**400 Gb/s single-port network adapter: product brief**

**Who and why**
- Server makers need one 400 Gb/s Ethernet or InfiniBand port per machine without giving up a second slot.
- The product is a PCIe plug-in card with one OSFP port on its bracket.

**Volume and cost**
- 200,000 a year.
- Aim: no more than $20 a card for everything that is not electronics.

**Must fit**
- PCIe 5.0 x16 slot, with main power from its 12 V contacts and no extra cable.
- Low-profile, half-length board: 167.65 x 68.9 mm, 1.57 mm thick.
- Full-height bracket: 120 x 18.42 mm, 0.86 mm thick, one chassis screw.
- Single slot: at most 14.47 mm above the board and 2.67 mm below it, with or without a module.
- Flat-top OSFP modules: 22.58 x 9.5 mm, 60 contacts in two rows at 0.6 mm pitch.

**Duty and environment**
- Runs continuously in server air of 0 to 55 °C, about 3 m/s, flowing from the card's rear edge out through the bracket.
- At most 40 W, module included.
- Optical modules of up to 11 W, whose case must stay at or below 70 °C. Passive copper cables are also used.
- Emissions: CISPR 32 Class A with a module fitted.

**Handling and service**
- Modules are swapped from the aisle, under power, without tools.
- Push to insert: 60 N at most. Pull to remove: 50 N at most.
- The card is replaced with the server off, by undoing the chassis screw only.
- Card mass: 200 g at most, to limit the load on the slot in transport.

The designer's answer:

**Two heat sources in 14.47 mm**

The slot, bracket and module fix most outlines. What remains is cooling. I choose a bought controller in a 27 mm square lidded package that gives off 20 W. Converters lose about 4 W and the module adds 11 W, so the card draws 35 W, or 2.9 A at 12 V.

The controller may reach 105 °C, which leaves 50 K above the air. The module may reach only 70 °C, which leaves 15 K, or 1.4 K/W. The module is the harder case, and its shell already takes 10.3 mm of the height.

**Where the port sits**

Centred on the usable board, the port and its sink would leave two strips under 10 mm wide. I move the port's centreline up to 46.7 mm from the finger tips. That leaves one useful strip below it, and the controller's sink sends an 11.7 mm wide leg forward there. The controller sits behind the port.

**Touching a module that slides**

A sink fixed to the shell's roof is simplest, but a 9.5 mm module in a 9.8 mm port leaves 0.3 mm of air. Over 800 mm² that costs 0.0003 / (0.028 × 0.0008) = 13 K/W, so it fails at once.

The sink therefore rides. Its pedestal, 45.6 x 18 mm, hangs 0.6 mm into the port through a roof window. The module's nose lifts it 0.3 mm against two spring straps. The window's rear edge takes the drag going in, and two tabs on the roof take it coming out.

I estimate 15 to 30 N from the straps, still to be tested. While the nose is on the ramp, the sink tips about the roof's rear end, so at 15 N a strap the nose carries 15 × (54 + 25) / 61 = 19 N. With friction of 0.3, a 30° ramp needs 19 × tan(30° + 17°) = 20 N, plus 6 N of drag on the floor: 26 N, before latches, fingers and connector add theirs. By the same sum a 45° ramp takes about 41 N and leaves them much less of the 60 N.

At rest the sink's top is 13.7 mm above the board. If a cable pries the module up to the roof, it rises 0.6 mm to 14.3 mm. The fins can't be 0.2 mm taller, so area goes sideways: three wings on each side hang 8 mm down beside the shell. The section is constant, so it is extruded in 6063 aluminium, sawn and milled.

**The port shell**

The shell is folded from 0.25 mm 304 stainless strip, 22.88 x 9.8 mm inside. At this volume a progressive die cuts the stops, latch flaps and strap hooks from the same sheet. Each latch flap is 14 mm long and leans in 0.68 mm. Pushed flat, it sees 1.5 × 193,000 × 0.25 × 0.68 / 14² = 250 MPa, which half-hard strip stands.

Fifteen needle-eye pins press into plated holes, so the shell needs no second soldering. A separate floor is welded in. It ends before the connector, so that the shell can drop over the connector from above.

Four combs of 0.05 mm stainless foil fold round the mouth. Their inner arches stand 0.5 mm into the port. The module's play is 0.3 mm, so they touch it wherever it lies. Their outer crests meet the bracket.

**The controller's sink**

A plain block over the controller has little area for 20 W. The leg holds more than half of the roughly 200 cm² of fin wall. With it, the fins need 20 / (0.020 × 47) = 21 W/m²K; without it, more than twice that.

Copper alone can't feed the leg. Its section is 11.7 x 1.5 mm, so 5 W over 50 mm would drop 37 K. A bought heat pipe, flattened to 2 mm, runs 100 mm along the underside.

Skived copper fins would perform well, but the L fills only half of its enclosing rectangle, and the rest of a costly block would be cut away. The cost aim decides for folded 0.3 mm strip that locks fin to fin and is soldered to a blanked copper base. The fins are aluminium 1050: copper ones would add about 30 g and take the card past 200 g. The fins are nickel-plated so that solder wets them, and the base is plated too.

The leg's fins are 9.6 mm high and reach 14.13 mm above the board. The block's are 6.4 mm.

**A known load on the chip**

Screws that clamp the sink directly would load the chip by the fitter's torque. Two shoulder screws instead seat on a steel backplate and leave their springs 6 mm long. I estimate 46 N in total, to be tested. The 22 mm thermal pad, 0.43 mm thick when squeezed, costs 0.00043 / (6 × 0.000484) = 0.15 K/W, or 3 K.

The backplate is 1.2 mm thick, with collars that rise into the board for 2.2 mm of thread. An adhesive film insulates it and holds it while the sink is off. Rubber bumpers stand 0.2 mm clear of the board and stop a hand prying the sink off the chip.

**Board and bracket**

The board is a low-loss FR4 type with gold-plated edge fingers. The bracket is 304 sheet from a progressive die, with vents, a stiffening lip and two ears under the board. The ears' tapped collars take M3 x 4 screws, whose tips end 2.43 mm below the board. A 5 mm screw would break the 2.67 mm limit.

**Bought parts**

Controller, connector, heat pipe, shoulder screws, retaining clips, bumpers and M3 screws are bought.

**Order of assembly**

1. Solder controller and connector to the board.
2. Weld floor and combs to the shell; press it over the connector.
3. Lay the riding sink in its window and snap the straps on.
4. Stick the backplate under the board.
5. Zip the fins and solder them and the heat pipe to the base. Add springs, screws, clips, pad and bumpers, then screw the sink down.
6. Slip the bracket over the port's mouth and drive its two screws from above. A corner of the riding sink is cut away for the upper one.

**Check against the brief**

- Slot, board and bracket sizes: met, with an x16 edge, a board of 167.65 x 68.9 x 1.57 mm and a bracket of 120.02 x 18.42 x 0.86 mm. PCIe 5.0 and 400 Gb/s signalling: not shown; the board's tracks aren't in the model yet and must be worked out.
- Height: met with the riding sink level, 14.30 mm at the worst lift. If a module's nose enters pressed against the roof, the sink tips and its front end reaches about 14.47 mm, which leaves no margin for tolerances: the fins' front ends must be milled lower, then tested. Depth: 2.43 mm nominal, but the M3 screws may be 0.24 mm longer, which reaches the 2.67 mm limit, and a thin board passes it. They must be ordered shorter.
- Module fit: met in cross-section, 0.3 mm of play in width and in height, and 0.2 mm between the combs' foil at the mouth. The bought connector has the 60 contacts at 0.6 mm. Fit in length isn't shown: I have assumed the places of stops, latches and connector; they must be checked against the OSFP drawing before dies are cut.
- 40 W from the slot: met, 35 W.
- Controller in 55 °C air: to be tested.
- 11 W optical module at 70 °C in 55 °C air: **missed**. I estimate 3.3 K/W, so 36 K of rise. It needs air of 34 °C or less, entering from the port's side. At 55 °C from the rear, the card suits copper cables only. The slot's height leaves no room for taller fins on this sink. Question to the buyer: will optical modules go only into servers that give such air, or may the sink take a second slot? In 55 °C air from the rear, which the controller warms first, an optical module left at full power would reach at least 55 + 36 = 91 °C and could burn the hand that swaps it. The controller's firmware, not shown yet, must therefore read the module's own temperature and switch it to low power at 70 °C. That drops the link and doesn't meet the need. Bare metal at 70 °C can still burn within seconds, so the module must be drawn by its pull tab and left to cool.
- Emissions: to be tested. The combs' outer crests stand 0.405 mm in a 0.4 mm gap, so their contact with the bracket is light and any tolerance can open it: the crests must be raised before that test.
- Push and pull forces: to be tested, with the latches' hold against a tugged cable.
- Tool-free module swap: met, by the module's own pull tab. Swapping under power: to be tested.
- Card replaced by one screw: met.
- Mass: not shown. The model's 178 g leaves 22 g for converters and other small board parts, whose mass must be added up.
- $20 of hardware: not costed; parts and assembly must be priced before release. Die-cut sheet, folded fins and a single extrusion serve it.

design.py (build123d, millimetres) builds the pieces and their assembly, and ends with product, the parts list, where each made piece names the folder of its shop programs. Its other words: bodies: what moves as one, the first standing still; joins: how the copies of a body hold; joints: a tree, each at 0 in the pose drawn; holds_by: the pair that keeps a setting, or hand, or load; stops: copies that meet at the end of a range; order: each copy with the way it comes from, and how far; show: about six seconds of the product at work; stands: false if it is held, hung or bolted down; mounted: what a wall, door or bench holds; bends: pressed aside as the other moves; part_of: the larger machine; limbs: a latch, tab or flap that bends as part of its piece; yearly: how many are made in a year; spec: the ratings, loads, sizes and flows of such a product; tools: tool points with their payload.

FILE: design.py
"""Single-port 400 Gb/s OSFP network adapter. x runs from the board's front edge, y from the fingers' tips, z from the board's underside."""
from math import radians, tan

from build123d import *


# Board: PCIe CEM low profile, half length, x16 edge
BOARD_L, BOARD_H, BOARD_T = 167.65, 68.9, 1.57
SHOULDER_Y, TAB_Y, FRONT_TAB, BLOCKER = 12.75, 4.5, 15, (33.35, 41.35)
EDGE, KEY_X, KEY_W, KEY_DEPTH = (45, 129.3), 57.15, 1.9, 8.4
BEVEL, BEVEL_DEPTH = 20, 1.3
REAR_NOTCH = (158, 20.7)
EAR_HOLES, EAR_HOLE_D = [(7.5, 9.5), (7.5, 63.4)], 3.2
SPARE_HOLES, TOOL_HOLE, SPARE_D = [(164.2, 25.2), (164.2, 65.4)], (37.35, 10.5), 2.7

# Bracket: PCIe CEM full height
SHEET, SHEET_R = 0.86, 0.9
FACE_X, BRACKET_Z, BRACKET_W = -1.9, -1.27, 18.42
FLANGE_Y, BRACKET_L, FLANGE_L, FLANGE_Z = 104.86, 120.02, 11.43, (-4.44, 14.61)
TOE_W, TOE_L, OFFSET_Y = 10.19, 7.27, 99
SCREW_NOTCH, SCREW_NOTCH_X, LATCH_NOTCH, LATCH_NOTCH_Z = 4.42, 5.08, 3.2, 5.7
LIP_Y, LIP_X, RELIEF = (4.3, 93.6), 2.7, 1.1
EAR_Y, EAR_R, COLLAR_H = [(5.5, 13), (61.5, BOARD_H)], 3.8, 1
VENT, VENT_PITCH, VENT_Y, VENT_GRID = 3, 4.2, (18.8, 78), (7, 3)
LIP_SLOT, LIP_SLOT_PITCH = 4.8, 6.3
DIMPLE, DIMPLE_R, DIMPLE_H, DIMPLE_Y, DIMPLE_PITCH = (2.6, 1.2), 0.5, 0.4, (0, 97.5), 6.4
LED_X, LED_Y = 2.7, 62
LED_Z, LED_HOLE = 2.6, 1.4

# Cage: OSFP-RHS port for a module of 22.58 x 9.5; sizes from its mouth and the board's top
# The places of latches, stops, pins and connector are assumed, and want checking against the standard's drawing
PORT_W, PORT_H, MODULE_H, WALL = 22.88, 9.8, 9.5, 0.25
CAGE_X, CAGE_Y, CAGE_W, CAGE_H = -4.8, 46.7, PORT_W + 2 * WALL, PORT_H + 2 * WALL
CAGE_L, REAR_LAP, LAP_GAP = 87, 3.5, 0.05
REAR_X = CAGE_L + 2 * WALL
WINDOW_X, WINDOW = 47.7, (46, 18.4)
PIN_X, REAR_PIN_Y, PIN_HOLE = (13, 24, 35, 58, 70, 81), (-10, 0, 10), 1.05  # each under whole wall, which carries the press's force
PIN_W, PIN_NECK, PIN_TIP, PIN_L, PIN_BEAM, EYE_L, EYE_FLAT = 1.2, 0.94, 0.4, 2.5, 0.32, 1.75, 0.3
LUG_X, LUG_W, LUG_H = (7.5, 18.5, 29.5, 47, 64), 4, 2.2
FLAP_X, FLAP_L, FLAP_W, FLAP_SLOT, FLAP_R, FLAP_TURN = 40, 14, 6, 0.5, 5, 2.8
HOOK_Z, HOOK = 5.6, (2.2, 0.9)
STOP_X, STOP_Y, STOP = 74, (3, 8), (3, 3)  # the tip of the module's nose ends here
CARD_SETBACK, CARD_IN, CARD_Z = 0.6, 5.4, 3.6  # the module's card: behind that tip, into the connector, above the board
SOCKET_X, SOCKET, SNOUT_Z, PEG_Y, PEG_D, PEG_HOLE = 80.3, (12, 20.8, 6.5), 1.7, 9.6, 1.3, 1.4
SNOUT_X = STOP_X - CARD_SETBACK - CARD_IN
FLOOR_L = SNOUT_X - 0.5
FOIL, FOIL_R, FOIL_BAND, FOIL_CREST, FOIL_TIP, FINGER_PITCH, SLIT, SLIT_X, PORT_GAP = 0.05, 0.5, 0.8, 3.3, (4.6, 0.2), 2.85, 0.3, 0.55, 0.4
WRAP_R, ARCH_X, ARCH_RUN, ARCH_RISE, ARCH_R = 0.075, 5, 3.2, 0.65, 10  # the inner fingers stand 0.5 into the port

# Riding sink and its straps
RIDER_X, RIDER_L, RIDER_BASE, RIDER_H = 4, 82.2, 1, 3.4
RIB, RIB_PITCH, RIBS = 0.9, 1.64, 23
WINGS, WING_PITCH, WING_DROP = 3, 1.5 * RIB_PITCH, 8
STRAP_X, CHANNEL_W, CHANNEL_END, CUTTER_R, SCREW_BAY = (28.3, 57.5), 5.6, 10.7, 2, (10.3, 12.3)
LIFT, PLAY, RAMP, RAMP_H = 0.3, 0.2, 30, 0.65
KEEPER_X, KEEPER_Y, KEEPER = RIDER_X - CAGE_X - (PLAY + WALL) / 2, 7, (3, 1.4)
PEDESTAL_W, PEDESTAL_H = WINDOW[1] - 2 * PLAY, WALL + PORT_H - MODULE_H + LIFT
PEDESTAL_X = [CAGE_X + WINDOW_X - RIDER_X + side * (WINDOW[0] / 2 - PLAY) for side in (-1, 1)]
STRAP_T, STRAP_R, STRAP_W, STRAP_FLAT, STRAP_SLOPE, STRAP_BOW = 0.3, 1.2, 4.6, 3.1, 5.6, 1.2
STRAP_FOOT, FLARE, TOE_IN = 2.6, (0.9, 1.8), 0.25

# Controller and its sink
SINK_SCREWS = [(93.3, 31.2), (139.7, 50.2)]
CHIP_AT = tuple((a + b) / 2 for a, b in zip(*SINK_SCREWS))
CHIP, CHIP_LID, CHIP_H, PAD, PAD_T, PAD_FITTED = 27, 23, 2.6, 22, 0.5, 0.43
BASE_Z, BASE_T, BASE_TAB = BOARD_T + CHIP_H + PAD_FITTED, 1.5, (89, 36.3)
FIN_T, FIN_Z = 0.3, BASE_Z + BASE_T
BLOCK_Y, BLOCK_PITCH, BLOCK_H, BLOCK_ROWS, BLOCK_LOCKS = 66.2, 3.05, 6.4, 13, (101.7, 124, 148.2)
BLOCK_X, INSET_X, SHORT_END, MIDDLE_END, BLOCK_END, WELL = 94, 97, 137.7, 143, 153.2, (135.4, 143.5)
LEG_Y, LEG_PITCH, LEG_H, LEG_ROWS, LEG_LOCKS = 26, 2.85, 9.6, 4, (12.3, 67.8, 112.4, 125)
LEG_X, LEG_OPENINGS, OPENING = (4.6, 129.7), (40.3, 102.5), 10
LOCK_W, LOCK_TIP, LOCK_LAND = 3.4, 1.9, 0.95
LOCK_DROP, BARB = 0.7, (0.8, 0.8)
PIPE_X, PIPE_L, PIPE_W, PIPE_T = 77, 100, 8.3, 2
BUMPERS, BUMPER_H = [(12, 20.2), (98, 62), (138.5, 59), (149, 30.5)], 2.8
HEAD_D, HEAD_H, SPRING_D, SPRING_WIRE, SPRING_L = 5.4, 2, 5, 0.7, 6
PLATE, PLATE_WINDOW, PLATE_T, PLATE_EAR, FILM_T = 34, 20, 1.2, 5.5, 0.25
THREAD, NUT_H, NUT_HOLE = 2.5, 1, 4.1  # the backplate's tapped collars, and their holes in the board
SHANK_D, THREAD_L, CLIP_T, CLIP_GROOVE = 3.2, PLATE_T + NUT_H, 0.6, 2.3
CLIP_Z = BASE_Z - THREAD_L - CLIP_T  # an undone screw rises by its whole thread, so the sink lies flat on the chip

LOW, TOP = (Align.MIN, Align.MIN), (Align.CENTER, Align.CENTER, Align.MAX)
FOOT = (Align.CENTER, Align.CENTER, Align.MIN)
SCREWS_FROM_CHIP = [(x - CHIP_AT[0], y - CHIP_AT[1]) for x, y in SINK_SCREWS]
CAGE_PINS = [(x, side * (CAGE_W - WALL) / 2) for x in PIN_X for side in (-1, 1)] + [(REAR_X, y) for y in REAR_PIN_Y]


def strip(points, thickness, radius):
    """The section of a bent strip, from the corners of its middle line and one inner radius, or one for each bend."""
    with BuildSketch() as section:
        with BuildLine():
            FilletPolyline(points, radius=[r + thickness / 2 for r in radius] if isinstance(radius, list) else radius + thickness / 2)
        trace(line_width=thickness)
    return section.sketch


def mirrored(half):
    """A symmetric run of points from its right half."""
    return [(-u, v) for u, v in reversed(half)] + half


def span(x0, x1, y0, y1, z0, z1, mode=Mode.SUBTRACT):
    """A box between two corners."""
    with Locations(((x0 + x1) / 2, (y0 + y1) / 2, (z0 + z1) / 2)):
        Box(abs(x1 - x0), abs(y1 - y0), abs(z1 - z0), mode=mode)


def board_outline():
    key = (KEY_X - KEY_W / 2, KEY_X + KEY_W / 2)
    with BuildSketch() as outline:
        Polygon((0, TAB_Y), (FRONT_TAB, TAB_Y), (FRONT_TAB, SHOULDER_Y), (BLOCKER[0], SHOULDER_Y), (BLOCKER[0], TAB_Y), (BLOCKER[1], TAB_Y),
                (BLOCKER[1], SHOULDER_Y), (EDGE[0], SHOULDER_Y), (EDGE[0], 0), (key[0], 0), (key[0], KEY_DEPTH), (key[1], KEY_DEPTH), (key[1], 0),
                (EDGE[1], 0), (EDGE[1], SHOULDER_Y), (REAR_NOTCH[0], SHOULDER_Y), REAR_NOTCH, (BOARD_L, REAR_NOTCH[1]), (BOARD_L, BOARD_H), (0, BOARD_H), align=None)
        chamfer([v for v in outline.vertices() if v.Y < 1], 0.5)
        corners = {(BLOCKER[1], SHOULDER_Y): 1.8, (EDGE[0], SHOULDER_Y): 1.8, (key[0], KEY_DEPTH): 0.9, (key[1], KEY_DEPTH): 0.9, REAR_NOTCH: 2.5,
                   (FRONT_TAB, SHOULDER_Y): 0.8, (BLOCKER[0], SHOULDER_Y): 0.8, (EDGE[1], SHOULDER_Y): 0.8}
        for at, radius in corners.items():
            fillet(outline.vertices().sort_by_distance(at)[0], radius)
    return outline.sketch


def make_board():
    with BuildPart() as board:
        with BuildSketch():
            add(board_outline())
        extrude(amount=BOARD_T)
        for places, d in board_holes():
            with Locations(*places):
                Hole(d / 2)
        with BuildSketch(Plane.YZ):
            with Locations((0, BOARD_T / 2)):
                for side in (-1, 1):
                    Polygon((0, side * BOARD_T / 2), (BEVEL_DEPTH, side * BOARD_T / 2), (0, side * (BOARD_T / 2 - BEVEL_DEPTH * tan(radians(BEVEL)))), align=None)
        extrude(amount=BOARD_L, mode=Mode.SUBTRACT)
    return board.part


def board_holes():
    return [(EAR_HOLES, EAR_HOLE_D), (SPARE_HOLES + [TOOL_HOLE], SPARE_D), (SINK_SCREWS, NUT_HOLE),
            ([(CAGE_X + x, CAGE_Y + y) for x, y in CAGE_PINS], PIN_HOLE), ([(CAGE_X + SOCKET_X, CAGE_Y + side * PEG_Y) for side in (-1, 1)], PEG_HOLE)]


def dimples():
    return [(y, BRACKET_Z + (BRACKET_W + side * DIMPLE_PITCH) / 2) for y in DIMPLE_Y for side in (-1, 1)]


def make_bracket():
    z0, z1, middle, bend = BRACKET_Z, BRACKET_Z + BRACKET_W, BRACKET_Z + BRACKET_W / 2, SHEET + SHEET_R
    tip, taper, x = FLANGE_Y - BRACKET_L, (BRACKET_W - TOE_W) / 2, FACE_X + SHEET / 2
    face, head, flange_end = Plane.YZ.offset(FACE_X), FLANGE_Y - SHEET_R, FACE_X + SHEET - FLANGE_L
    with BuildPart() as bracket:
        with BuildSketch(face) as plate:
            Polygon((tip, z0 + taper), (tip + TOE_L, z0 + taper), (tip + TOE_L + taper, z0), (OFFSET_Y, z0), (OFFSET_Y + z0 - FLANGE_Z[0], FLANGE_Z[0]), (head, FLANGE_Z[0]),
                    (head, FLANGE_Z[1]), (OFFSET_Y + z1 - FLANGE_Z[1], FLANGE_Z[1]), (OFFSET_Y, z1), (tip + TOE_L + taper, z1), (tip + TOE_L, z1 - taper), (tip, z1 - taper), align=None)
            fillet(plate.vertices().filter_by(lambda v: v.X < head - 1), 1.5)
            with Locations((CAGE_Y, BOARD_T + CAGE_H / 2)):  # the port
                RectangleRounded(CAGE_W + 2 * PORT_GAP, CAGE_H + 2 * PORT_GAP, 0.5, mode=Mode.SUBTRACT)
            with Locations(*[(y, middle) for y in VENT_Y]), GridLocations(VENT_PITCH, VENT_PITCH, *VENT_GRID):
                RectangleRounded(VENT, VENT, 0.5, mode=Mode.SUBTRACT)
            with Locations((LED_Y, LED_Z)):  # window for the link lamp
                Circle(LED_HOLE / 2, mode=Mode.SUBTRACT)
        extrude(amount=SHEET)
        # top flange, with the notches for the 6-32 chassis screw and for a latch
        with BuildSketch(Plane.XY.offset(FLANGE_Z[0])):
            add(strip([(x, head - 0.5), (x, FLANGE_Y + SHEET / 2), (flange_end, FLANGE_Y + SHEET / 2)], SHEET, SHEET_R))
        extrude(amount=FLANGE_Z[1] - FLANGE_Z[0])
        chamfer(bracket.edges().filter_by(Axis.Y).group_by(Axis.X)[0], 1)
        with BuildSketch(Plane.XZ.offset(-FLANGE_Y)):
            with Locations((FACE_X - SCREW_NOTCH_X, z0 - 3)):
                SlotCenterToCenter(6, SCREW_NOTCH, rotation=90)
            with Locations((flange_end, LATCH_NOTCH_Z)):
                SlotCenterToCenter(4.4, LATCH_NOTCH)
        extrude(amount=-SHEET, mode=Mode.SUBTRACT)
        # stiffening lip, with four air slots over the port
        span(FACE_X, 0, LIP_Y[0] - RELIEF, LIP_Y[1] + RELIEF, z1 - bend - 0.4, z1)
        with BuildSketch(Plane.XZ.offset(-LIP_Y[1])):
            add(strip([(x, z1 - bend - 0.4), (x, z1 - SHEET / 2), (LIP_X, z1 - SHEET / 2)], SHEET, SHEET_R))
        extrude(amount=LIP_Y[1] - LIP_Y[0])
        fillet(bracket.edges().filter_by(Axis.Z).group_by(Axis.X)[-1], 2)
        with Locations((FACE_X, CAGE_Y, z1)), GridLocations(0, LIP_SLOT_PITCH, 1, 4):
            Box(2 * (bend + 0.6), LIP_SLOT, 2 * (bend + 1.6), mode=Mode.SUBTRACT)
        # ears under the board, with tapped collars
        for (y0, y1), hole in zip(EAR_Y, EAR_HOLES):
            span(FACE_X, 0, y0 - RELIEF, y1 + RELIEF, z0, SHEET_R + 0.2)
            with BuildSketch(Plane.XZ.offset(-y1)):
                add(strip([(x, SHEET_R + 0.2), (x, -SHEET / 2), (hole[0], -SHEET / 2)], SHEET, SHEET_R))
            extrude(amount=y1 - y0)
        with Locations(*EAR_HOLES):
            Cylinder(EAR_R, SHEET, align=TOP)
            Cylinder((3 + SHEET) / 2, SHEET + COLLAR_H, align=TOP)
            Cylinder(3 / 2, SHEET + COLLAR_H, align=TOP, mode=Mode.SUBTRACT)
        # dimples that bear on the chassis
        for plane, mode in ((face, Mode.ADD), (face.offset(SHEET), Mode.SUBTRACT)):
            with BuildSketch(plane):
                with Locations(*dimples()):
                    RectangleRounded(DIMPLE[0] + 2 * DIMPLE_H, DIMPLE[1] + 2 * DIMPLE_H, DIMPLE_R + DIMPLE_H)
            extrude(amount=-DIMPLE_H, taper=45, mode=mode)
    return bracket.part


def cage_lances():
    """Tabs cut from the cage: the middle of each on the sheet's middle plane, the way to its tip, the way it rises, its size and its angle."""
    y = (CAGE_W - WALL) / 2
    return [tab for side in (-1, 1) for tab in (
        *[((STOP_X + STOP[0] / 2, side * at, CAGE_H - WALL / 2), (0, side, 0), (0, 0, -1), STOP, 90) for at in STOP_Y],  # forward stops, met edge on
        ((KEEPER_X + KEEPER[1] / 2, side * KEEPER_Y, CAGE_H - WALL / 2), (1, 0, 0), (0, 0, 1), KEEPER, 90),  # takes the riding sink's drag as a module is drawn out
        *[((x - CAGE_X, side * y, HOOK_Z), (0, 0, -1), (0, side, 0), HOOK, 90) for x in STRAP_X])]  # hooks for the straps


def lance(at, way, up, size, rise, t):
    """A tab cut on three sides and turned up about the fourth."""
    (w, length), root = size, Plane(Vector(at) - Vector(way) * size[1] / 2, x_dir=way, z_dir=up)
    with BuildPart() as opening:
        with Locations(root):
            Box(length, w, t, align=(Align.MIN, Align.CENTER, Align.CENTER))
    with BuildPart() as tab:
        with BuildSketch(Plane(root.origin, x_dir=way, z_dir=-root.y_dir)):
            Circle(t / 2)
            Rectangle(length, t, align=(Align.MIN, Align.CENTER), rotation=rise)
        extrude(amount=w / 2, both=True)
    add(opening.part, mode=Mode.SUBTRACT)
    add(tab.part)


def press_pin():
    """Eye of a needle, as stamped: narrower than its hole at both ends of the eye, whose two beams close by 0.09 each."""
    side = [(PIN_NECK / 2, -EYE_L), (PIN_W / 2, -(EYE_L + EYE_FLAT) / 2), (PIN_W / 2, -(EYE_L - EYE_FLAT) / 2), (PIN_NECK / 2, 0)]
    with BuildSketch() as eye:
        Polygon(*mirrored([(u - PIN_BEAM, v) for u, v in side]), align=None)
        with Locations((0, 0), (0, -EYE_L)):
            Circle(PIN_NECK / 2 - PIN_BEAM)
    with BuildSketch() as pin:
        Polygon(*mirrored([(PIN_TIP / 2, -PIN_L), *side]), align=None)
    return pin.sketch, eye.sketch


def make_cage():
    y, roof, lap = (CAGE_W - WALL) / 2, CAGE_H - WALL / 2, (CAGE_W + WALL) / 2 + LAP_GAP
    with BuildPart() as cage:
        with BuildSketch(Plane.YZ):
            add(strip(mirrored([(y, roof), (y, 0)]), WALL, WALL))
        extrude(amount=CAGE_L)
        # the rear wall stands on the board; its wings lap the side walls and are spot-welded to them
        with BuildSketch(Plane.XZ):
            add(strip([(CAGE_L - 1, roof), (REAR_X, roof), (REAR_X, 0)], WALL, WALL))
        extrude(amount=PORT_W / 2 - 0.4, both=True)
        with BuildSketch():
            add(strip([(CAGE_L - REAR_LAP, -lap), (REAR_X, -lap), (REAR_X, lap), (CAGE_L - REAR_LAP, lap)], WALL, WALL))
        extrude(amount=CAGE_H - 4 * WALL)
        with Locations((WINDOW_X, 0, roof)):
            Box(*WINDOW, WALL, mode=Mode.SUBTRACT)
        with Locations(*[(x, 0) for x in LUG_X]):  # notches for the floor's lugs
            Box(LUG_W + 0.3, CAGE_W, 2 * WALL + 0.1, align=FOOT, mode=Mode.SUBTRACT)
        for shape, mode in zip(press_pin(), (Mode.ADD, Mode.SUBTRACT)):
            for plane, places in ((Plane.XZ.offset(y), PIN_X), (Plane.XZ.offset(-y), PIN_X), (Plane.YZ.offset(REAR_X), REAR_PIN_Y)):
                with BuildSketch(plane):
                    with Locations(*[(u, 0) for u in places]):
                        add(shape)
                extrude(amount=WALL / 2, both=True, mode=mode)
        # latch flaps, which spring into the pockets of the module
        with Locations((FLAP_X - 1, 0, CAGE_H / 2)):
            Box(FLAP_L + 1 + FLAP_SLOT, CAGE_W, FLAP_W + 2 * FLAP_SLOT, align=(Align.MIN, Align.CENTER, Align.CENTER), mode=Mode.SUBTRACT)
        with BuildSketch(Plane.XY.offset(CAGE_H / 2)):
            add(strip([(FLAP_X - 1, y), (FLAP_X, y), (FLAP_X + FLAP_L, y - FLAP_L * tan(radians(FLAP_TURN)))], WALL, FLAP_R))
            mirror(about=Plane.XZ)
        extrude(amount=FLAP_W / 2, both=True)
        for tab in cage_lances():
            lance(*tab, WALL)
    return cage.part


def make_cage_floor():
    """It ends before the connector."""
    with BuildPart() as floor:
        Box(FLOOR_L, PORT_W - 0.1, WALL, align=(Align.MIN, Align.CENTER, Align.MIN))
        with BuildSketch(*[Plane.YZ.offset(x) for x in LUG_X]):
            add(strip(mirrored([((CAGE_W + WALL) / 2, WALL / 2), ((CAGE_W + WALL) / 2, LUG_H)]), WALL, WALL))
        extrude(amount=LUG_W / 2, both=True)
    return floor.part


def fingers(count):
    """A comb of shielding fingers, folded round the cage's mouth: outside its crests bear on the bracket, inside long arches rub the module's shell."""
    front, outer, inner = -WRAP_R - FOIL / 2, FOIL / 2, -WALL - FOIL / 2
    arch = [(ARCH_X + ARCH_RUN, inner), (ARCH_X, inner - ARCH_RISE), (ARCH_X - ARCH_RUN, inner)]
    crest = [(FOIL_BAND, outer), (FOIL_CREST, PORT_GAP - FOIL / 2 + 0.01), FOIL_TIP]
    with BuildPart() as comb:
        with BuildSketch(Plane.XZ):
            add(strip([*arch, (front, inner), (front, outer), *crest], FOIL, [ARCH_R, ARCH_R, WRAP_R, WRAP_R, FOIL_R, FOIL_R]))
        extrude(amount=(count * FINGER_PITCH - SLIT) / 2, both=True)
        with BuildSketch():
            with Locations((SLIT_X + ARCH_X, 0)), GridLocations(0, FINGER_PITCH, 1, count - 1):
                SlotOverall(2 * ARCH_X, SLIT)
        extrude(amount=1, both=True, mode=Mode.SUBTRACT)
    return comb.part


def make_wide_fingers():
    return fingers(8)


def make_side_fingers():
    return fingers(3)


def make_socket():
    """OSFP connector, two rows of 30 contacts at 0.6, for the module's card of 1.0."""
    face = SNOUT_X - SOCKET_X
    with BuildPart() as socket:
        Box(*SOCKET, align=FOOT)
        span(face, 0, -SOCKET[1] / 2, SOCKET[1] / 2, SNOUT_Z, SOCKET[2], Mode.ADD)
        with Locations((face, 0, CARD_Z)):
            Box(2 * (CARD_IN + 0.6), 19.2, 1.2, mode=Mode.SUBTRACT)
        chamfer(socket.faces().sort_by(Axis.X)[0].inner_wires()[0].edges(), 0.5)
        with GridLocations(0, 2 * PEG_Y, 1, 2):
            Cylinder(PEG_D / 2, 1.2, align=TOP)
    return socket.part


def rider_section(stock=0):
    """The extruded section: fins on a base, wings that hang beside the cage, and the pedestal under it."""
    ribs = [(k - (RIBS - 1) / 2) * RIB_PITCH for k in range(RIBS)]
    with BuildSketch() as section:
        Rectangle(2 * ribs[-1] + RIB, RIDER_BASE, align=(Align.CENTER, Align.MIN))
        with Locations(*[(y, 0) for y in ribs]):
            RectangleRounded(RIB, RIDER_H, 0.3, align=(Align.CENTER, Align.MIN))
        with Locations(*[(side * (ribs[-1] - k * WING_PITCH), RIDER_BASE) for k in range(WINGS) for side in (-1, 1)]):
            RectangleRounded(RIB, RIDER_BASE + WING_DROP, 0.3, align=(Align.CENTER, Align.MAX))
        Rectangle(PEDESTAL_W, PEDESTAL_H + stock, align=(Align.CENTER, Align.MAX))
    return section.sketch

def make_riding_sink():
    with BuildPart() as sink:
        with BuildSketch(Plane.YZ):
            add(rider_section())
        extrude(amount=RIDER_L)
        with BuildSketch(Plane.XZ):  # the pedestal is cut to the cage's window, with a ramp for the module's nose
            Polygon((0, 0), (0, -PEDESTAL_H), (PEDESTAL_X[0] + RAMP_H / tan(radians(RAMP)), -PEDESTAL_H), (PEDESTAL_X[0], RAMP_H - PEDESTAL_H), (PEDESTAL_X[0], 0), align=None)
            with Locations((PEDESTAL_X[1], -PEDESTAL_H)):
                Rectangle(RIDER_L, PEDESTAL_H, align=LOW)
        extrude(amount=WINDOW[1] / 2, both=True, mode=Mode.SUBTRACT)
        channels = [x - RIDER_X for x in STRAP_X]
        with Locations(*[(x, 0, RIDER_BASE) for x in channels]):
            Box(CHANNEL_W, 40, RIDER_H, align=FOOT, mode=Mode.SUBTRACT)
        with BuildSketch():  # the wings are cut through for the straps, and for the bracket's screw
            with Locations(*[(x, side * (CHANNEL_END + 10)) for x in channels for side in (-1, 1)]):
                RectangleRounded(CHANNEL_W, 20, CUTTER_R)
            with Locations(SCREW_BAY):
                RectangleRounded(20, 20, CUTTER_R, align=(Align.MAX, Align.MIN))
        extrude(amount=WING_DROP, both=True, mode=Mode.SUBTRACT)
    return sink.part


def make_strap():
    low, y = CAGE_H + RIDER_BASE + STRAP_T / 2, (CAGE_W + STRAP_T) / 2
    bow = [(STRAP_FLAT, low), (STRAP_FLAT + STRAP_SLOPE, low + STRAP_BOW), (y + TOE_IN, low + STRAP_BOW)]
    with BuildPart() as strap:
        with BuildSketch(Plane.YZ):
            add(strip(mirrored(bow + [(y, STRAP_FOOT + FLARE[1]), (y + FLARE[0], STRAP_FOOT)]), STRAP_T, STRAP_R))  # the flared feet ride over the hooks
        extrude(amount=STRAP_W / 2, both=True)
        with BuildSketch(Plane.XZ):  # windows for the cage's hooks
            with Locations((0, HOOK_Z + (HOOK[1] - WALL) / 2)):
                RectangleRounded(HOOK[0] + 0.5, HOOK[1] + 0.5, 0.2, align=(Align.CENTER, Align.MIN))
        extrude(amount=CAGE_W, both=True, mode=Mode.SUBTRACT)
    return strap.part


def barb(x, height, pitch):
    """The lance in a tongue that hooks behind the next fin's web."""
    return (x, -pitch - 1.5 * FIN_T - 0.02 - BARB[1] / 2, height - FIN_T / 2), (0, -1, 0), (0, 0, -1), BARB, 90


def fin(start, end, height=BLOCK_H, pitch=BLOCK_PITCH, locks=BLOCK_LOCKS, openings=(), last=False):
    """A zipper fin: a channel open toward -y, whose tongues drop into the notches of the next. The last of a stack folds down and closes it."""
    t, length, reach = FIN_T, end - start, pitch - 0.05
    web, top = -t / 2, height - t / 2
    locks = [x - start for x in locks if start < x < end]
    path = [(web, 0), (web, top), (web - pitch, top), (web - pitch, 0)] if last else [(-reach, t / 2), (web, t / 2), (web, top), (-reach, top)]
    with BuildPart() as part:
        with BuildSketch(Plane.YZ):
            add(strip(path, t, t))
        extrude(amount=length)
        if not last:
            fillet(part.edges().filter_by(Axis.Z).group_by(Axis.Y)[0], 0.8)
        for x in openings:  # the closing fin keeps its outer bend here
            span(x - start - OPENING / 2, x - start + OPENING / 2, LOCK_LAND - pitch if last else -pitch, 0, height - LOCK_DROP, height)
        with BuildSketch(Plane.XY.offset(height)):  # notches
            with Locations(*[(x, 0) for x in locks]):
                Polygon(*mirrored([(LOCK_TIP / 2, LOCK_LAND - pitch), (LOCK_W / 2, -2 * t - 0.1), (LOCK_W / 2, 0)]), align=None)
        extrude(amount=-LOCK_DROP, mode=Mode.SUBTRACT)
        if not last:
            with BuildSketch(Plane.XY.offset(height)):  # tongues
                with Locations(*[(x, -pitch) for x in locks]):
                    Polygon(*mirrored([(LOCK_TIP / 2 - 0.1, LOCK_LAND - pitch + 0.02), (LOCK_W / 2 - 0.15, -2 * t), (LOCK_W / 2 - 0.15, 0.1)]), align=None)
            extrude(amount=-t)
            for x in locks:
                lance(*barb(x, height, pitch), t)
    return part.part


def make_short_fin():
    return fin(BLOCK_X, SHORT_END)


def make_middle_fin():
    return fin(BLOCK_X, MIDDLE_END)


def make_long_fin():
    return fin(BLOCK_X, BLOCK_END)


def make_well_fin():
    return fin(BLOCK_X, WELL[0])


def make_stub_fin():
    return fin(WELL[1], BLOCK_END)


def make_inset_fin():
    return fin(INSET_X, BLOCK_END)


def make_closing_fin():
    return fin(INSET_X, BLOCK_END, last=True)


def make_leg_fin():
    return fin(*LEG_X, LEG_H, LEG_PITCH, LEG_LOCKS, LEG_OPENINGS)


def make_leg_closing_fin():
    return fin(*LEG_X, LEG_H, LEG_PITCH, LEG_LOCKS, LEG_OPENINGS, last=True)


def row(k):
    """The y of the k-th fin of the block, from the board's top edge."""
    return BLOCK_Y - (k - 1) * BLOCK_PITCH


LEG_EDGE = LEG_Y - LEG_ROWS * LEG_PITCH - FIN_T


def make_sink_base():
    front, rear = BLOCK_X - 0.5, BLOCK_END + 0.2
    with BuildPart() as base:
        with BuildSketch() as outline:
            with Locations((-CHIP_AT[0], -CHIP_AT[1])):
                Polygon((LEG_X[0], LEG_EDGE), (LEG_X[1], LEG_EDGE), (LEG_X[1], LEG_Y), (rear, LEG_Y), (rear, row(4)), (MIDDLE_END, row(4)), (MIDDLE_END, row(2)), (SHORT_END, row(2)),
                        (SHORT_END, BLOCK_Y), (front, BLOCK_Y), (front, BASE_TAB[1]), BASE_TAB, (BASE_TAB[0], LEG_Y), (LEG_X[0], LEG_Y), align=None)
            fillet(outline.vertices(), 1.2)
            with Locations(*SCREWS_FROM_CHIP):
                Circle((SHANK_D + 0.4) / 2, mode=Mode.SUBTRACT)
        extrude(amount=BASE_T)
    return base.part


def make_heat_pipe():
    """A pipe of 6, flattened."""
    with BuildPart() as pipe:
        with BuildSketch(Plane.YZ):
            SlotOverall(PIPE_W, PIPE_T)
        extrude(amount=PIPE_L / 2, both=True)
    return pipe.part


def make_bumper():
    """Self-adhesive rubber under the sink's far corners. It stands 0.2 clear of the board, and keeps a hand from prying the sink off the controller.."""
    with BuildPart() as bumper:
        Cone(6.7 / 2, 8 / 2, BUMPER_H, align=TOP)
    return bumper.part


def make_controller():
    """Lidded ball grid array, 26 x 26 at 1.0."""
    with BuildPart() as chip:
        Box(CHIP, CHIP, 1.6, align=FOOT)
        with BuildSketch():
            RectangleRounded(CHIP_LID, CHIP_LID, 1)
        extrude(amount=CHIP_H)
    return chip.part


def make_thermal_pad():
    """."""
    with BuildPart() as pad:
        with BuildSketch():
            RectangleRounded(PAD, PAD, 1)
        extrude(amount=PAD_T)
    return pad.part


def backing(thickness, margin, hole):
    """A frame under the controller with an arm to each screw."""
    with BuildPart() as frame:
        with BuildSketch() as outline:
            Rectangle(PLATE + 2 * margin, PLATE + 2 * margin)
            SlotCenterPoint((0, 0), SCREWS_FROM_CHIP[1], 2 * (PLATE_EAR + margin))
            fillet(outline.vertices().filter_by(lambda v: abs(v.X) < PLATE / 2 + 1), 1.5)
            RectangleRounded(PLATE_WINDOW - 2 * margin, PLATE_WINDOW - 2 * margin, 1.5, mode=Mode.SUBTRACT)
            with Locations(*SCREWS_FROM_CHIP):
                Circle(hole / 2, mode=Mode.SUBTRACT)
        extrude(amount=thickness)
    return frame.part


def make_backplate():
    """Its two tapped collars rise into the board's holes."""
    with BuildPart() as plate:
        add(backing(PLATE_T, 0, THREAD))
        with Locations(*SCREWS_FROM_CHIP):
            add(tube(THREAD + PLATE_T, THREAD, PLATE_T + NUT_H))
    return plate.part


def make_film():
    """Adhesive on both faces: it keeps the backplate on the board while the sink is off."""
    return backing(FILM_T, 0.4, NUT_HOLE)


def tube(outer, inner, length):
    with BuildPart() as part:
        Cylinder(outer / 2, length, align=FOOT)
        Hole(inner / 2)
    return part.part


def make_spring():
    return tube(SPRING_D, SPRING_D - 2 * SPRING_WIRE, SPRING_L)


def make_clip():
    with BuildPart() as clip:
        add(tube(6, CLIP_GROOVE, CLIP_T))
        span(0, 3, -0.97, 0.97, 0, CLIP_T)
    return clip.part


HEAD_Z, PLATE_Z = FIN_Z + SPRING_L, -FILM_T - PLATE_T
SHOULDER_L = HEAD_Z - (NUT_H - FILM_T)


def make_sink_screw():
    """Shoulder screw M2.5 with a six-lobe socket; the shoulder seats on the backplate's collar, so the spring alone loads the chip."""
    with BuildPart() as screw:
        Cylinder(HEAD_D / 2, HEAD_H, align=FOOT)
        fillet(screw.edges().sort_by(Axis.Z)[-1], 0.5)
        Cylinder(SHANK_D / 2, SHOULDER_L, align=TOP)
        Cylinder(THREAD / 2, SHOULDER_L + THREAD_L, align=TOP)
        with Locations((0, 0, CLIP_Z - HEAD_Z)):
            add(tube(SHANK_D, CLIP_GROOVE, CLIP_T + 0.05), mode=Mode.SUBTRACT)
        with BuildSketch(Plane.XY.offset(HEAD_H)):
            Circle(1.6)
            with PolarLocations(1.7, 6):
                Circle(0.55, mode=Mode.SUBTRACT)
        extrude(amount=-1.3, mode=Mode.SUBTRACT)
    return screw.part


def make_bracket_screw():
    """ISO 7045 M3 x 4."""
    with BuildPart() as screw:
        Cylinder(2.8, 2.4, align=FOOT)
        fillet(screw.edges().sort_by(Axis.Z)[-1], 1.35)
        Cylinder(1.5, 4, align=TOP)
        with Locations((0, 0, 2.4)), PolarLocations(0, 2, angular_range=180):
            Box(3, 0.7, 1.5, align=TOP, mode=Mode.SUBTRACT)
    return screw.part


CARD = Pos(0, 0, -FLANGE_Z[0])  # the bracket's flange is the lowest point
MOUTH = CARD * Pos(CAGE_X, CAGE_Y, BOARD_T)

if __name__ == "__main__":
    wide, side, strap, screw = make_wide_fingers(), make_side_fingers(), make_strap(), make_bracket_screw()
    middle, long, well, stub, inset, leg = make_middle_fin(), make_long_fin(), make_well_fin(), make_stub_fin(), make_inset_fin(), make_leg_fin()
    bumper, spring, clip, sink_screw = make_bumper(), make_spring(), make_clip(), make_sink_screw()
    port = MOUTH * Pos(0, 0, CAGE_H / 2)
    assembly = Compound(children=[
        CARD * make_board(),  # Board-1
        CARD * make_bracket(),  # Bracket-1
        *[CARD * Pos(*at, BOARD_T) * screw for at in EAR_HOLES],  # Bracket screw, thread lock
        MOUTH * make_cage(),  # Cage-1
        MOUTH * make_cage_floor(),  # Cage floor-1
        *[port * Rot(a, 0, 0) * Pos(0, 0, CAGE_H / 2) * wide for a in (0, 180)],  # Wide fingers
        *[port * Rot(a, 0, 0) * Pos(0, 0, CAGE_W / 2) * side for a in (90, 270)],  # Side fingers
        MOUTH * Pos(SOCKET_X, 0, 0) * make_socket(),  # Port connector-1
        CARD * Pos(RIDER_X, CAGE_Y, BOARD_T + CAGE_H) * make_riding_sink(),  # Riding sink-1
        *[CARD * Pos(x, CAGE_Y, BOARD_T) * strap for x in STRAP_X],  # Spring strap
        CARD * Pos(*CHIP_AT, BOARD_T) * make_controller(),  # Controller-1
        CARD * Pos(*CHIP_AT, BASE_Z - PAD_T) * make_thermal_pad(),  # Thermal pad-1
        CARD * Pos(*CHIP_AT, BASE_Z) * make_sink_base(),  # Sink base-1
        CARD * Pos(PIPE_X, (LEG_Y + LEG_EDGE) / 2, BASE_Z - PIPE_T / 2) * make_heat_pipe(),  # Heat pipe-1
        *[CARD * Pos(*at, BASE_Z) * bumper for at in BUMPERS],  # Bumper
        CARD * Pos(BLOCK_X, row(1), FIN_Z) * make_short_fin(),  # Short fin-1
        *[CARD * Pos(BLOCK_X, row(k), FIN_Z) * middle for k in (2, 3)],  # Middle fin
        *[CARD * Pos(BLOCK_X, row(k), FIN_Z) * long for k in (4, 8, 9)],  # Long fin
        *[CARD * Pos(BLOCK_X, row(k), FIN_Z) * well for k in (5, 6, 7)],  # Well fin
        *[CARD * Pos(WELL[1], row(k), FIN_Z) * stub for k in (5, 6, 7)],  # Stub fin
        *[CARD * Pos(INSET_X, row(k), FIN_Z) * inset for k in (10, 11, 12)],  # Inset fin
        CARD * Pos(INSET_X, row(BLOCK_ROWS), FIN_Z) * make_closing_fin(),  # Closing fin-1
        *[CARD * Pos(LEG_X[0], LEG_Y - k * LEG_PITCH, FIN_Z) * leg for k in range(LEG_ROWS - 1)],  # Leg fin
        CARD * Pos(LEG_X[0], LEG_Y - (LEG_ROWS - 1) * LEG_PITCH, FIN_Z) * make_leg_closing_fin(),  # Leg closing fin-1
        *[CARD * Pos(*at, HEAD_Z) * sink_screw for at in SINK_SCREWS],  # Sink screw
        *[CARD * Pos(*at, FIN_Z) * spring for at in SINK_SCREWS],  # Sink spring
        *[CARD * Pos(*at, CLIP_Z) * clip for at in SINK_SCREWS],  # Retaining clip
        CARD * Pos(*CHIP_AT, PLATE_Z) * make_backplate(),  # Backplate-1
        CARD * Pos(*CHIP_AT, -FILM_T) * make_film(),  # Insulating film-1
    ])

# The fins in the order in which they are zipped: each hooks over the one before
FINS = ["Leg closing fin-1", "Leg fin-3", "Leg fin-2", "Leg fin-1", "Closing fin-1", "Inset fin-3", "Inset fin-2", "Inset fin-1", "Long fin-3", "Long fin-2",
        "Well fin-3", "Well fin-2", "Well fin-1", "Stub fin-3", "Stub fin-2", "Stub fin-1", "Long fin-1", "Middle fin-2", "Middle fin-1", "Short fin-1"]
COMBS = {"Wide fingers-1": "Cage-1", "Wide fingers-2": "Cage floor-1", "Side fingers-1": "Cage-1", "Side fingers-2": "Cage-1"}
FEET = [f"Bumper-{k + 1}" for k in range(len(BUMPERS))]
UP, DOWN, FRONT = [0, 0, 1], [0, 0, -1], [-1, 0, 0]


def made(name, material, finish, **more):
    return {name: {"folder": name.lower().replace(" ", "_"), "material": material, "finish": finish, **more}}


def put(copies, way=UP, travel=20):
    return {"put": copies if isinstance(copies, list) else [copies], "from": way, "travel": travel}


def flap(name, side):
    y, z, half = side * (CAGE_W - WALL) / 2, CAGE_H / 2, (FLAP_W + FLAP_SLOT) / 2
    return {"name": name, "of": "Cage-1", "box": [[FLAP_X, y - 1.5, z - half], [FLAP_X + FLAP_L + FLAP_SLOT / 2, y + 1.5, z + half]],
            "at": list((MOUTH * Pos(FLAP_X, y, z)).position), "axis": [0, 0, side], "range": [0, FLAP_TURN]}


def both(name):
    return [f"{name}-1", f"{name}-2"]


product = {
    "name": "400G single-port OSFP network adapter",
    "yearly": 200000,
    "pieces": {
        **made("Board", "FR4", "black"),  # a low-loss laminate
        **made("Bracket", "stainless steel 304", "stainless steel"),  # its edges are brushed after the die
        **made("Cage", "stainless steel 304", "stainless steel"),  # half-hard strip, as is the floor
        **made("Cage floor", "stainless steel 304", "stainless steel"),
        **made("Wide fingers", "stainless steel 304", "stainless steel", flexible=True),
        **made("Side fingers", "stainless steel 304", "stainless steel", flexible=True),
        **made("Riding sink", "aluminium 6063-T6", "aluminium"),
        **made("Spring strap", "stainless spring steel 301", "stainless steel", flexible=True),
        **made("Thermal pad", "silicone", "grey rubber"),  # filled to 6 W/mK, and drawn unsqueezed
        **made("Sink base", "copper", "nickel"),
        **{k: v for copy in FINS for k, v in made(copy[:-2], "aluminium 1050-H14", "nickel").items()},
        **made("Sink spring", "stainless spring steel 301", "stainless steel"),
        **made("Backplate", "steel DC01", "zinc steel",
               threads=[{"male": False, "d": THREAD, "pitch": 0.45, "from": [x, y, THREAD_L], "to": [x, y, 0]} for x, y in SCREWS_FROM_CHIP]),
        **made("Insulating film", "PC V0", "black plastic"),
        "Controller": {"bought": "network controller chip BGA-676 27 x 27, 20 W", "material": "silicon", "finish": "nickel", "grams": 7},  # a die on laminate under a copper lid
        "Port connector": {"bought": "OSFP connector, 60 contacts, surface mount", "material": "LCP", "finish": "black plastic", "grams": 3},
        "Heat pipe": {"bought": "heat pipe 6 x 100, flattened to 2", "material": "copper", "finish": "nickel", "grams": 8},
        "Bumper": {"bought": "FOOT 8x2.8"},
        "Sink screw": {"bought": "captive shoulder screw M2.5, six-lobe", "material": "steel", "finish": "nickel", "grams": 1,
                       "threads": [{"male": True, "d": THREAD, "pitch": 0.45, "from": [0, 0, -SHOULDER_L], "to": [0, 0, -SHOULDER_L - THREAD_L]}]},
        "Retaining clip": {"bought": "DIN6799 2.3"},
        "Bracket screw, thread lock": {"bought": "ISO7045 M3x4", "finish": "nickel"},
    },
    "bodies": {"card": ["Board-1"], "riding sink": ["Riding sink-1"]},
    "joins": [
        ["Controller-1", "Board-1", "solder"], ["Port connector-1", "Board-1", "solder"], ["Cage-1", "Board-1", "press"],
        ["Cage floor-1", "Cage-1", "weld"], *[[comb, wall, "weld"] for comb, wall in COMBS.items()],  # laser spot welds, from outside
        *[[strap, "Cage-1", "snap"] for strap in both("Spring strap")],
        *[[copy, "Sink base-1", "solder"] for copy in FINS + ["Heat pipe-1"]],  # low-melting paste on nickel plate, one reflow
        *[[copy, "Sink base-1", "glue"] for copy in ["Thermal pad-1", *FEET]],  # by their own tack, as is the film, with no glue added
        ["Insulating film-1", "Backplate-1", "glue"], ["Insulating film-1", "Board-1", "glue"],
        *[[clip, screw, "snap"] for clip, screw in zip(both("Retaining clip"), both("Sink screw"))],
    ],
    # A module's nose runs under the ramp and lifts the riding sink against the straps: by 0.3 on the cage's floor, by 0.6 if its cable pries it to the roof
    "joints": [{"name": "lift", "type": "slide", "on": "card", "moves": "riding sink", "at": list((MOUTH * Pos(WINDOW_X, 0, CAGE_H)).position), "axis": UP, "range": [0, PEDESTAL_H - WALL], "holds_by": "load"}],
    "limbs": [flap("near latch", -1), flap("far latch", 1)],
    "stops": [{"joint": "lift", "at": 0, "between": ["Riding sink-1", "Cage-1"]}],
    "bends": [[strap, "Riding sink-1"] for strap in both("Spring strap")],
    "order": [
        {"put": ["Board-1"]}, put(["Controller-1", "Port connector-1"]),
        {"group": "cage", "steps": [{"put": ["Cage-1"]}, put("Cage floor-1", DOWN), *[put(comb, FRONT, 10) for comb in COMBS]]}, put("@cage"),
        put("Riding sink-1"), put(both("Spring strap")),
        {"group": "backplate", "steps": [{"put": ["Backplate-1"]}, put("Insulating film-1")]}, put("@backplate", DOWN),
        {"group": "sink", "steps": [{"put": ["Sink base-1"]}, put("Heat pipe-1", DOWN), *[put(copy) for copy in FINS],  # the two stacks are zipped first, then laid on whole
                                    put(both("Sink spring")), put(both("Sink screw")), put(both("Retaining clip"), FRONT, 8), put(["Thermal pad-1", *FEET], DOWN)]}, put("@sink"),
        put("Bracket-1", FRONT), put(both("Bracket screw, thread lock")),
    ],
    "show": [{"move": {"lift": LIFT, "near latch": FLAP_TURN, "far latch": FLAP_TURN}, "seconds": 1.2}, {"move": {"near latch": 0, "far latch": 0}, "seconds": 0.3}, {"light": True, "seconds": 2.5},
             {"move": {"near latch": FLAP_TURN, "far latch": FLAP_TURN}, "seconds": 0.8}, {"move": {"lift": 0, "near latch": 0, "far latch": 0}, "seconds": 1.2}],
    "stands": False, "mounted": ["Bracket-1"], "part_of": "server",
    "spec": {
        "mates": [["Board-1", "PCIe card"], ["Bracket-1", "PCIe bracket"], ["Cage-1", "OSFP-RHS cage"]],
        "swap": {"pull": [0, 1, 0], "grip": "Bracket-1", "tools": True},
        "air": {"in": [1, 0, 0], "watts": 35, "rise": 15, "m_s": 3},  # 55 C holds for the card, and for copper cables; an optical module of 11 W runs 36 K above its air, and wants that at 34 C at most and from the port's side
        "volts": 12, "watts": 35, "ambient": 55, "celsius": [0, 55], "size": [180.1, 120.9, 21.6], "grams": 178,
    },
}
